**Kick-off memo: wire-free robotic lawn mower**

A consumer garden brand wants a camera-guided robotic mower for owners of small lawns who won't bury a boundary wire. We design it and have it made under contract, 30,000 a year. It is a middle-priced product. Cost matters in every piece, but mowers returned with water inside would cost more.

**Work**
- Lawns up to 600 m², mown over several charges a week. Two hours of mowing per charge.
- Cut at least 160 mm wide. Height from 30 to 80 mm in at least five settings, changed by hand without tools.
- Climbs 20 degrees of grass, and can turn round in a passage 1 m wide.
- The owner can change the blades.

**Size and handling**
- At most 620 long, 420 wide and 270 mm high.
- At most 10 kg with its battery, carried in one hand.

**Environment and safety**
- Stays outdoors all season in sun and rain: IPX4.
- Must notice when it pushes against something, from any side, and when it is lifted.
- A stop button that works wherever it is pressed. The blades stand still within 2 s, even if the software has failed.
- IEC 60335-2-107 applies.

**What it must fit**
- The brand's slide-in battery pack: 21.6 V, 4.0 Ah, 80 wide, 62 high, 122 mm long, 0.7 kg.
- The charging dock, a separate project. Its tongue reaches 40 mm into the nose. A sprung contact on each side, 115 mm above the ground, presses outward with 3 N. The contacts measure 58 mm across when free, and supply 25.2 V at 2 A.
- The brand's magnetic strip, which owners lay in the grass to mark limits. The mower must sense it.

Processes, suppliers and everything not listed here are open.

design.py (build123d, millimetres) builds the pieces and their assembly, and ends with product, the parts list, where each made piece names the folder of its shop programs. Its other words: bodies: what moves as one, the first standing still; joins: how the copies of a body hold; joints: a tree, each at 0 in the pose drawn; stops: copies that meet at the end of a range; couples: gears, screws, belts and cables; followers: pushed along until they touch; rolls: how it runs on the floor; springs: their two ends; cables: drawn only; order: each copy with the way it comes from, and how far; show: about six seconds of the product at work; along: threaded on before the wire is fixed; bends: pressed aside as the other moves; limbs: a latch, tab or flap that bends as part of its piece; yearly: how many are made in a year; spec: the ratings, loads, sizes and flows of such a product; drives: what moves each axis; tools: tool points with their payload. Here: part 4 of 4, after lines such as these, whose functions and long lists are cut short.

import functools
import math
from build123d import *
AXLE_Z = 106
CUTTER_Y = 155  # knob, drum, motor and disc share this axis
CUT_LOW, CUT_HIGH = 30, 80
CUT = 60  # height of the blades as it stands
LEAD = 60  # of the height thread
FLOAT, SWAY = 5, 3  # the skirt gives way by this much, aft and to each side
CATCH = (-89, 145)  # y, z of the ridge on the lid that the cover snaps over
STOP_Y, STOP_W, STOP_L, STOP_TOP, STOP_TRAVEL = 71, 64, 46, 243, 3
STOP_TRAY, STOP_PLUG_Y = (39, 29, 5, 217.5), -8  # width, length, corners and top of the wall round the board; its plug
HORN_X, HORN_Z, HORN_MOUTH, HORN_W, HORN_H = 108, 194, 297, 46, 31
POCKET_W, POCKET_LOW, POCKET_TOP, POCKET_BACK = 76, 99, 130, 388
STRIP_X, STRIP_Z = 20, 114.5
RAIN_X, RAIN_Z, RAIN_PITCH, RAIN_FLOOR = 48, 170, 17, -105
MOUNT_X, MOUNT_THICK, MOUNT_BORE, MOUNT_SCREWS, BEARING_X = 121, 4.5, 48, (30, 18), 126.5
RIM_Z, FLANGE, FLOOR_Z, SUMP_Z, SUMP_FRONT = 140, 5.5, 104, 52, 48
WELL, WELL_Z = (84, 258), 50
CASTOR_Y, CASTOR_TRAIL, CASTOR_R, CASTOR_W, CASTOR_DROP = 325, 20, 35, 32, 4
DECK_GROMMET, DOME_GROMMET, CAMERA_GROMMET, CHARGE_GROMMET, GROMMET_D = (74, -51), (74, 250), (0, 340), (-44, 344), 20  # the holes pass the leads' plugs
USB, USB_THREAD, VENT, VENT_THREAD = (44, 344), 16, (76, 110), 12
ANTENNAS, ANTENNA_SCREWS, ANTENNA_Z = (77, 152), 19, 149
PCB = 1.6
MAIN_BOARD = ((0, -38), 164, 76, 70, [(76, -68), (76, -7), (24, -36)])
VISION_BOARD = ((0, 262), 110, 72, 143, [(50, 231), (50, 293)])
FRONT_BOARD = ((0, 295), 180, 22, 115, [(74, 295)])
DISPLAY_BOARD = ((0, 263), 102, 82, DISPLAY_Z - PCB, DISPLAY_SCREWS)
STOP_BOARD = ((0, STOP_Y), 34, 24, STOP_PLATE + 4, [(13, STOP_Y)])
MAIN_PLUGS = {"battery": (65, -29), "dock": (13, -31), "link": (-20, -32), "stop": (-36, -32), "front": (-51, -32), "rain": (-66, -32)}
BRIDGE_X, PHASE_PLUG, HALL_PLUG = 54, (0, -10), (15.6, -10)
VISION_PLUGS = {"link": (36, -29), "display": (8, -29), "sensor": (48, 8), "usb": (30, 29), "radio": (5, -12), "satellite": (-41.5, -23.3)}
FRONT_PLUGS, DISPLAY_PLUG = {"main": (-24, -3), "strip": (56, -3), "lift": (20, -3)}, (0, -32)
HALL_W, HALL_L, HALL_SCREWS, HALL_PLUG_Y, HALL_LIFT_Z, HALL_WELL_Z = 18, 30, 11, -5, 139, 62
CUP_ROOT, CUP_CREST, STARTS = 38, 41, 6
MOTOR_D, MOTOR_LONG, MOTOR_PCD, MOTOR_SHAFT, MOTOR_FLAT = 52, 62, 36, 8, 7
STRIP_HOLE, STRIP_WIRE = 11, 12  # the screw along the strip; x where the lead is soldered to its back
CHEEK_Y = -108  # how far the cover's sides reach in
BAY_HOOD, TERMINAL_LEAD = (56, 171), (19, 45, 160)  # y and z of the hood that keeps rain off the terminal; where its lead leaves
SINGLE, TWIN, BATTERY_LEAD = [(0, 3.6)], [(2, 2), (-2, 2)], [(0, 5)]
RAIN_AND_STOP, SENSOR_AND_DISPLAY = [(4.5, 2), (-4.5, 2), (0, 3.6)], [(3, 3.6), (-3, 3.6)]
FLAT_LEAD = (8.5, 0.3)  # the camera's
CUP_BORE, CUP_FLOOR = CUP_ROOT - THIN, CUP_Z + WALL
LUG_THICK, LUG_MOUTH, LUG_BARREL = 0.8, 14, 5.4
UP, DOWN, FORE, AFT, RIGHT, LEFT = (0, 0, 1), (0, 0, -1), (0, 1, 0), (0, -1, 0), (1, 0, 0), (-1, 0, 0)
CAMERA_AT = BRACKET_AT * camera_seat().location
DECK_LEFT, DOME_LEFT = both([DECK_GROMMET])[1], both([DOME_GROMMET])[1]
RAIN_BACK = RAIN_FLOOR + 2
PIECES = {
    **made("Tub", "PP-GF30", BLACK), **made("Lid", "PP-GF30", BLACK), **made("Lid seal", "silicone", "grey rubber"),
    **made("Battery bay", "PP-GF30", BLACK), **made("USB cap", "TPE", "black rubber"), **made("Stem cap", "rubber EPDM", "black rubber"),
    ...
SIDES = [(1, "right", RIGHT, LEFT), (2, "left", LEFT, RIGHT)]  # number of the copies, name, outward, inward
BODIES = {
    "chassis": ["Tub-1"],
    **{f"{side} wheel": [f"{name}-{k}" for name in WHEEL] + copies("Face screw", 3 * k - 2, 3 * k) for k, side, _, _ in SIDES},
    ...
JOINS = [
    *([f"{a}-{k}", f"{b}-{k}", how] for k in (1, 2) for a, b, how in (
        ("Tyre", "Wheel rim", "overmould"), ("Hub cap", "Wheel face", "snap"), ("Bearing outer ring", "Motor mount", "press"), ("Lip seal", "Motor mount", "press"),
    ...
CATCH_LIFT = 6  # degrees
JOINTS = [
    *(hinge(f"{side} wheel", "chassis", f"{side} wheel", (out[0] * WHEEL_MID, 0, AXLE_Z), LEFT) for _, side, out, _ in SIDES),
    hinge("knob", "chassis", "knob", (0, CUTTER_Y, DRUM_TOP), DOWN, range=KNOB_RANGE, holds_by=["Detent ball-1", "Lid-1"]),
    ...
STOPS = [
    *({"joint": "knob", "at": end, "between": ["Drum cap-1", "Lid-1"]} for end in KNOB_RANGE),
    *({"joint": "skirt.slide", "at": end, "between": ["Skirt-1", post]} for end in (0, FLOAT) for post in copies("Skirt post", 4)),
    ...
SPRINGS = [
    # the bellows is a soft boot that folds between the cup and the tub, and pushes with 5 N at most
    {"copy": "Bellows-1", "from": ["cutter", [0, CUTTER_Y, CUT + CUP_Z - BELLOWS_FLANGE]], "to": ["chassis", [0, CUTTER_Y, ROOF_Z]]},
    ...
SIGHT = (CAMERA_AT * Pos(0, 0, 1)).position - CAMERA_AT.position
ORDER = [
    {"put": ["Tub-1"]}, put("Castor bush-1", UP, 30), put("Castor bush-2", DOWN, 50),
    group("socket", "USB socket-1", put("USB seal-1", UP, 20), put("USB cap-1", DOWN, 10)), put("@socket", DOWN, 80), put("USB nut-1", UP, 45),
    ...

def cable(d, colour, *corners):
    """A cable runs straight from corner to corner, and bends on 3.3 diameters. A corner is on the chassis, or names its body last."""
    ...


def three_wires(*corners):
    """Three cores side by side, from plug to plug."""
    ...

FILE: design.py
def plug(layout, at, high, z):
    """The two last corners of a cable that comes along at z and ends in a board's plug, high above the board or, if that is negative, under it."""
    (x0, y0), low = layout[0], layout[3]
    return [(x0 + at[0], y0 + at[1], level) for level in (z, low + high + (PCB if high > 0 else 0))]


def passing(at, lead, z0, z1):
    """Straight through one of a grommet's grooves."""
    return [(at[0] + lead[0], at[1], z) for z in (z0, z1)]


VH, PH, XH, MINI_FIT, MICRO_FIT = 11, 5.7, 7, 13, 10  # heights of the plugs
MOTOR_TOP, MOTOR_END = CUT + CUP_FLOOR + MOTOR_LONG, MOUNT_X - 93.5


def blade_lead(d, colour, x, z, at, high):
    """It loops over the motor inside the drum, with slack for the whole lift, and leaves through the cup's slot."""
    return cable(d, colour, (x, CUTTER_Y, MOTOR_TOP, "cutter"), (x, CUTTER_Y, 188), (x, CUTTER_Y - 31, 188), (x, CUTTER_Y - 31, 130.5), (x, 80, 130.5), (x, 40, 118),
                 *plug(MAIN_BOARD, at, high, z))


def rain_leads(colour, k, z):
    """A link joins one electrode of each pad; the lead shares the left terminal, and passes the cover's hinge with slack."""
    mouth, y, x, door = RAIN_X - LUG_MOUTH, RAIN_BACK + LUG_BARREL / 2, -54.5 - 2.6 * k, "battery cover"
    high, low = 182 + 4 * k, 119 - 4 * k
    return [cable(2, colour, (mouth, y, z - 1, door), (-mouth, y, z - 1, door)),
            cable(2, colour, (-mouth, y, z + 1, door), (8 - mouth, y, z + 1, door), (8 - mouth, -87, z + 1, door), (x, -87, z + 1, door), (x, -87, 206, door), (x, -45, 200),
                  (-60, 25, high + 8), (-76, 25, high), *passing(DECK_LEFT, RAIN_AND_STOP[k], high - 4, low),
                  (-30, -28 + 3 * k, low), (-30, -56 + 3 * k, low - 3), (-86, -54 + 3 * k, low - 10), (-86, -70, low - 14), *plug(MAIN_BOARD, (MAIN_PLUGS["rain"][0] + 1 - 2 * k, MAIN_PLUGS["rain"][1]), PH, low - 16))]


def dock_lead(colour, side, k):
    """From the back of a charging strip, under the tub's nose and along its left wall."""
    x, z, (plug_x, plug_y) = side * STRIP_WIRE, 106 + 2.6 * k, MAIN_PLUGS["dock"]
    return cable(2, colour, (x, POCKET_BACK, STRIP_Z), (x, 376, STRIP_Z), (x - 9, 376, z), (-40 - 3 * k, 376, z), (-44 - 3 * k, 376, 92 - 2.6 * k),
                 *passing(CHARGE_GROMMET, TWIN[k], 92 - 2.6 * k, 128 + 2.6 * k), (-97, 280, 128 + 2.6 * k), (-97, 70, 126 + 2.6 * k), (-9, 30, 116 + 2.6 * k),
                 (-9, -56, 106 + 2.6 * k), *plug(MAIN_BOARD, (plug_x, plug_y + 1.5 - 3 * k), MICRO_FIT, 104 + 2.6 * k))


def sensor_lead(side, at, lead):
    """From an ultrasonic sensor, in a loop over the lid."""
    return cable(lead[1], "black", (side * HORN_X, HORN_MOUTH - 25, HORN_Z), (side * HORN_X, 250, HORN_Z), (side * 104, 160, 180), (side * 74, 160, 176),
                 *passing(at, lead, 178, 124), *plug(VISION_BOARD, (side * VISION_PLUGS["sensor"][0], VISION_PLUGS["sensor"][1]), -PH, 124))


def antenna_lead(side, at, high):
    foot = (side * ANTENNAS[0], ANTENNAS[1] + 10)
    return cable(1.1, "black", (*foot, ANTENNA_Z - PCB), (*foot, 139), (foot[0], 222, 138), *plug(VISION_BOARD, at, -high, VISION_BOARD[3] - high - 5))


# Rails: the battery gives 21.6 V and 8 A at most, fused at 10 A, through a main switch that the power key or the dock shuts and the controller holds;
# switched off, the mower draws nothing. The dock gives 2 A, up to 25.2 V at the pack, fused at 3 A, through a charge switch that the controller
# shuts only from 5 to 45 C at the pack's thermistor, and opens when the pack is full. The main board makes 12 V 0.2 A for the bridges' gates,
# 5 V 1 A for the Hall sensors of the motors and the vision board, and 3.3 V 0.3 A; the vision board makes its own 3.3 V 0.6 A.
# Each of the three motors has a DRV8312 bridge (3.5 A, 6.5 A peak) with a shunt, a lead for its phases, and one for its Hall sensors and, at the blade,
# its thermistor. Rain electrodes and front board (bump, lift and strip sensors) go to the main board; camera, ultrasonic sensors, display board,
# antennas and USB to the vision board.
# STOP opens two closed contacts. Either of them, or a broken core, trips a latch that shuts all bridges off and shorts the blade motor through
# three resistors, which stop the disc in 1.3 s; the second also cuts the 12 V. Only the start key sets the latch again.
# Each lead from the tub to the lid, and from the lid to the top, has a loop that lets it be plugged with that part held 130 above its place.
CABLES = [
    cable(5, "red", TERMINAL_LEAD, (DECK_GROMMET[0], TERMINAL_LEAD[1], TERMINAL_LEAD[2] + 1), *passing(DECK_GROMMET, BATTERY_LEAD[0], 166, 121),
          (-16, -34, 123), (-16, -74, 123), *plug(MAIN_BOARD, MAIN_PLUGS["battery"], MINI_FIT, 113)),
    dock_lead("red", 1, 0), dock_lead("black", -1, 1),
    *(cable(d, colour, (side * MOTOR_END, -17.5, z), (side * MOTOR_END, -36, z), *plug(MAIN_BOARD, (side * BRIDGE_X + x, y), high, z))
      for side in (1, -1) for d, colour, z, (x, y), high in ((4, "black", AXLE_Z - 3 * side, PHASE_PLUG, VH), (3, "grey", AXLE_Z + 3 * side, HALL_PLUG, PH))),
    blade_lead(3.4, "black", -1.5, 104, PHASE_PLUG, VH), blade_lead(2.4, "grey", 1.9, 100, HALL_PLUG, PH),
    cable(RAIN_AND_STOP[2][1], "grey", *plug(STOP_BOARD, (0, STOP_PLUG_Y), -PH, 186)[::-1], (-62, 64, 182), (-66, 112, 174), (-96, 112, 172), (-96, 20, 168), *passing(DECK_LEFT, RAIN_AND_STOP[2], 166, 125),
          (-98, -12, 130.5), (-98, 40, 131.5), (-70, 40, 131.5), (-44, -22, 130), (-38, -62, 122), *plug(MAIN_BOARD, MAIN_PLUGS["stop"], PH, 100)),
    *rain_leads("blue", 0, RAIN_Z + RAIN_PITCH / 2), *rain_leads("white", 1, RAIN_Z - RAIN_PITCH / 2),
    cable(4, "grey", *plug(VISION_BOARD, VISION_PLUGS["link"], -XH, 121)[::-1], (94, 215, 122), (94, 70, 122), (14, 30, 108), (10, -22, 94), (-12, -26, 94),
          *plug(MAIN_BOARD, MAIN_PLUGS["link"], XH, 94)),
    cable(4, "grey", *plug(FRONT_BOARD, FRONT_PLUGS["main"], PH, 140)[::-1], (-30, 268, 133), (-38, 250, 121), (-50, 238, 121), (-92, 215, 121), (-92, 70, 121), (-18, 30, 109),
          (-18, -58, 101), *plug(MAIN_BOARD, MAIN_PLUGS["front"], PH, 98)),
    *(cable(3.6, "grey", (side * WELL[0] - HALL_PLUG_Y, WELL[1], HALL_WELL_Z + PCB + PH), (side * WELL[0] - HALL_PLUG_Y, WELL[1], 135),
            *plug(FRONT_BOARD, (side * FRONT_PLUGS["strip"][0], FRONT_PLUGS["strip"][1]), PH, 135)) for side in (1, -1)),
    *three_wires((0, CASTOR_Y + HALL_PLUG_Y, HALL_LIFT_Z + PCB + PH), (0, CASTOR_Y + HALL_PLUG_Y, 151.2), (14, 306, 151), (66, 308, 151), (92, 268, 151), (92, 268, 141), (66, 310, 141), (20, 312, 135),
                 *plug(FRONT_BOARD, FRONT_PLUGS["lift"], PH, 131)),
    cable(FLAT_LEAD[1], "white", tuple(CAMERA_AT.position), tuple(CAMERA_AT.position - SIGHT * 20), *passing(CAMERA_GROMMET, (0,), 186, 154),
          (0, 304, 154), (0, 304, 141.6), (0, 296, 141.6)),
    sensor_lead(1, DOME_GROMMET, SINGLE[0]), sensor_lead(-1, DOME_LEFT, SENSOR_AND_DISPLAY[1]),
    cable(3.6, "grey", *plug(DISPLAY_BOARD, DISPLAY_PLUG, -PH, 186)[::-1], (44, 236, 180), (44, 292, 176), (-40, 296, 176), *passing(DOME_LEFT, SENSOR_AND_DISPLAY[0], 178, 130),
          *plug(VISION_BOARD, VISION_PLUGS["display"], -PH, 124)),
    cable(3, "black", (*USB, FLOOR_Z + 13), (*USB, 128), (40, 246, 124), (8, 246, 120), (8, 274, 120), *plug(VISION_BOARD, VISION_PLUGS["usb"], -PH, 126)),
    antenna_lead(1, VISION_PLUGS["radio"], 5.3), antenna_lead(-1, VISION_PLUGS["satellite"], 2.5),
]

product = {
    "name": "Camera-guided robotic lawn mower",
    "yearly": 30000,
    "pieces": PIECES,
    "bodies": BODIES,
    "joins": JOINS,
    "joints": JOINTS,
    "stops": STOPS,
    "couples": [{"follows": "lift", "drive": "knob", "ratio": LEAD / 360, "between": ["Motor cup-1", "Height drum-1"], "starts": STARTS}],
    "followers": [{"joint": "detent", "between": ["Detent ball-1", "Lid-1"], "toward": -1}],
    "springs": SPRINGS,
    "bends": [["Stop boot-1", "Stop button-1"], ["Door seal-1", "Battery cover-1"]],
    "limbs": [{"name": "catch", "of": "Battery cover-1", "box": [[-11, CHEEK_Y + 2, CATCH[1] - 2], [11, CATCH[0] + 5, CATCH[1] + 3]], "at": [0, CHEEK_Y + 2, CATCH[1] + 1.2], "axis": RIGHT,
               "range": [0, CATCH_LIFT]}],
    "drives": [
        *({"joint": f"{side} wheel", "by": [f"Gearmotor case-{k}", f"Gearmotor output-{k}"], "rated": 3, "peak": 4.5, "speed": 180} for k, side, _, _ in SIDES),
        {"joint": "disc", "by": ["Blade motor stator-1", "Blade motor rotor-1"], "rated": 0.14, "peak": 0.3, "speed": 3400 * 6},
    ],
    "tools": [{"on": "Blade disc-1", "at": [0, CUTTER_Y, CUT], "payload_kg": 0}],
    "rolls": {"along": FORE, "wheels": [["right wheel", "Tyre-1"], ["left wheel", "Tyre-2"], ["castor wheel", "Castor wheel-1"]]},
    "cables": CABLES,
    "order": ORDER,
    "show": [
        {"move": {"knob": -120}, "seconds": 1},
        {"move": {"roll": 500, "disc": 2160}, "seconds": 2.5, "steady": True},
        {"move": {"skirt.slide": FLOAT}, "seconds": 0.3},
        {"move": {"roll": 300, "disc": 3240, "skirt.slide": 0}, "seconds": 1.2},
        {"move": {"stop": STOP_TRAVEL}, "seconds": 0.3},
        {"move": {"stop": 0, "knob": 0, "handle": 80}, "seconds": 1},
    ],
    "spec": {"size": [550, 378, 245], "grams": 8950, "volts": 21.6, "watts": 43, "run_hours": 2,
             "ip": 44,  # it is rated IPX4, with no figure for dust
             "loads": [{"joint": "skirt.slide", "newtons": 85}],  # both wheels push against an obstacle with their peak torque
             "work": [{"drive": "knob", "by": "hand", "out": "lift", "travel": CUT_HIGH - CUT_LOW, "newtons": 14}]},
}
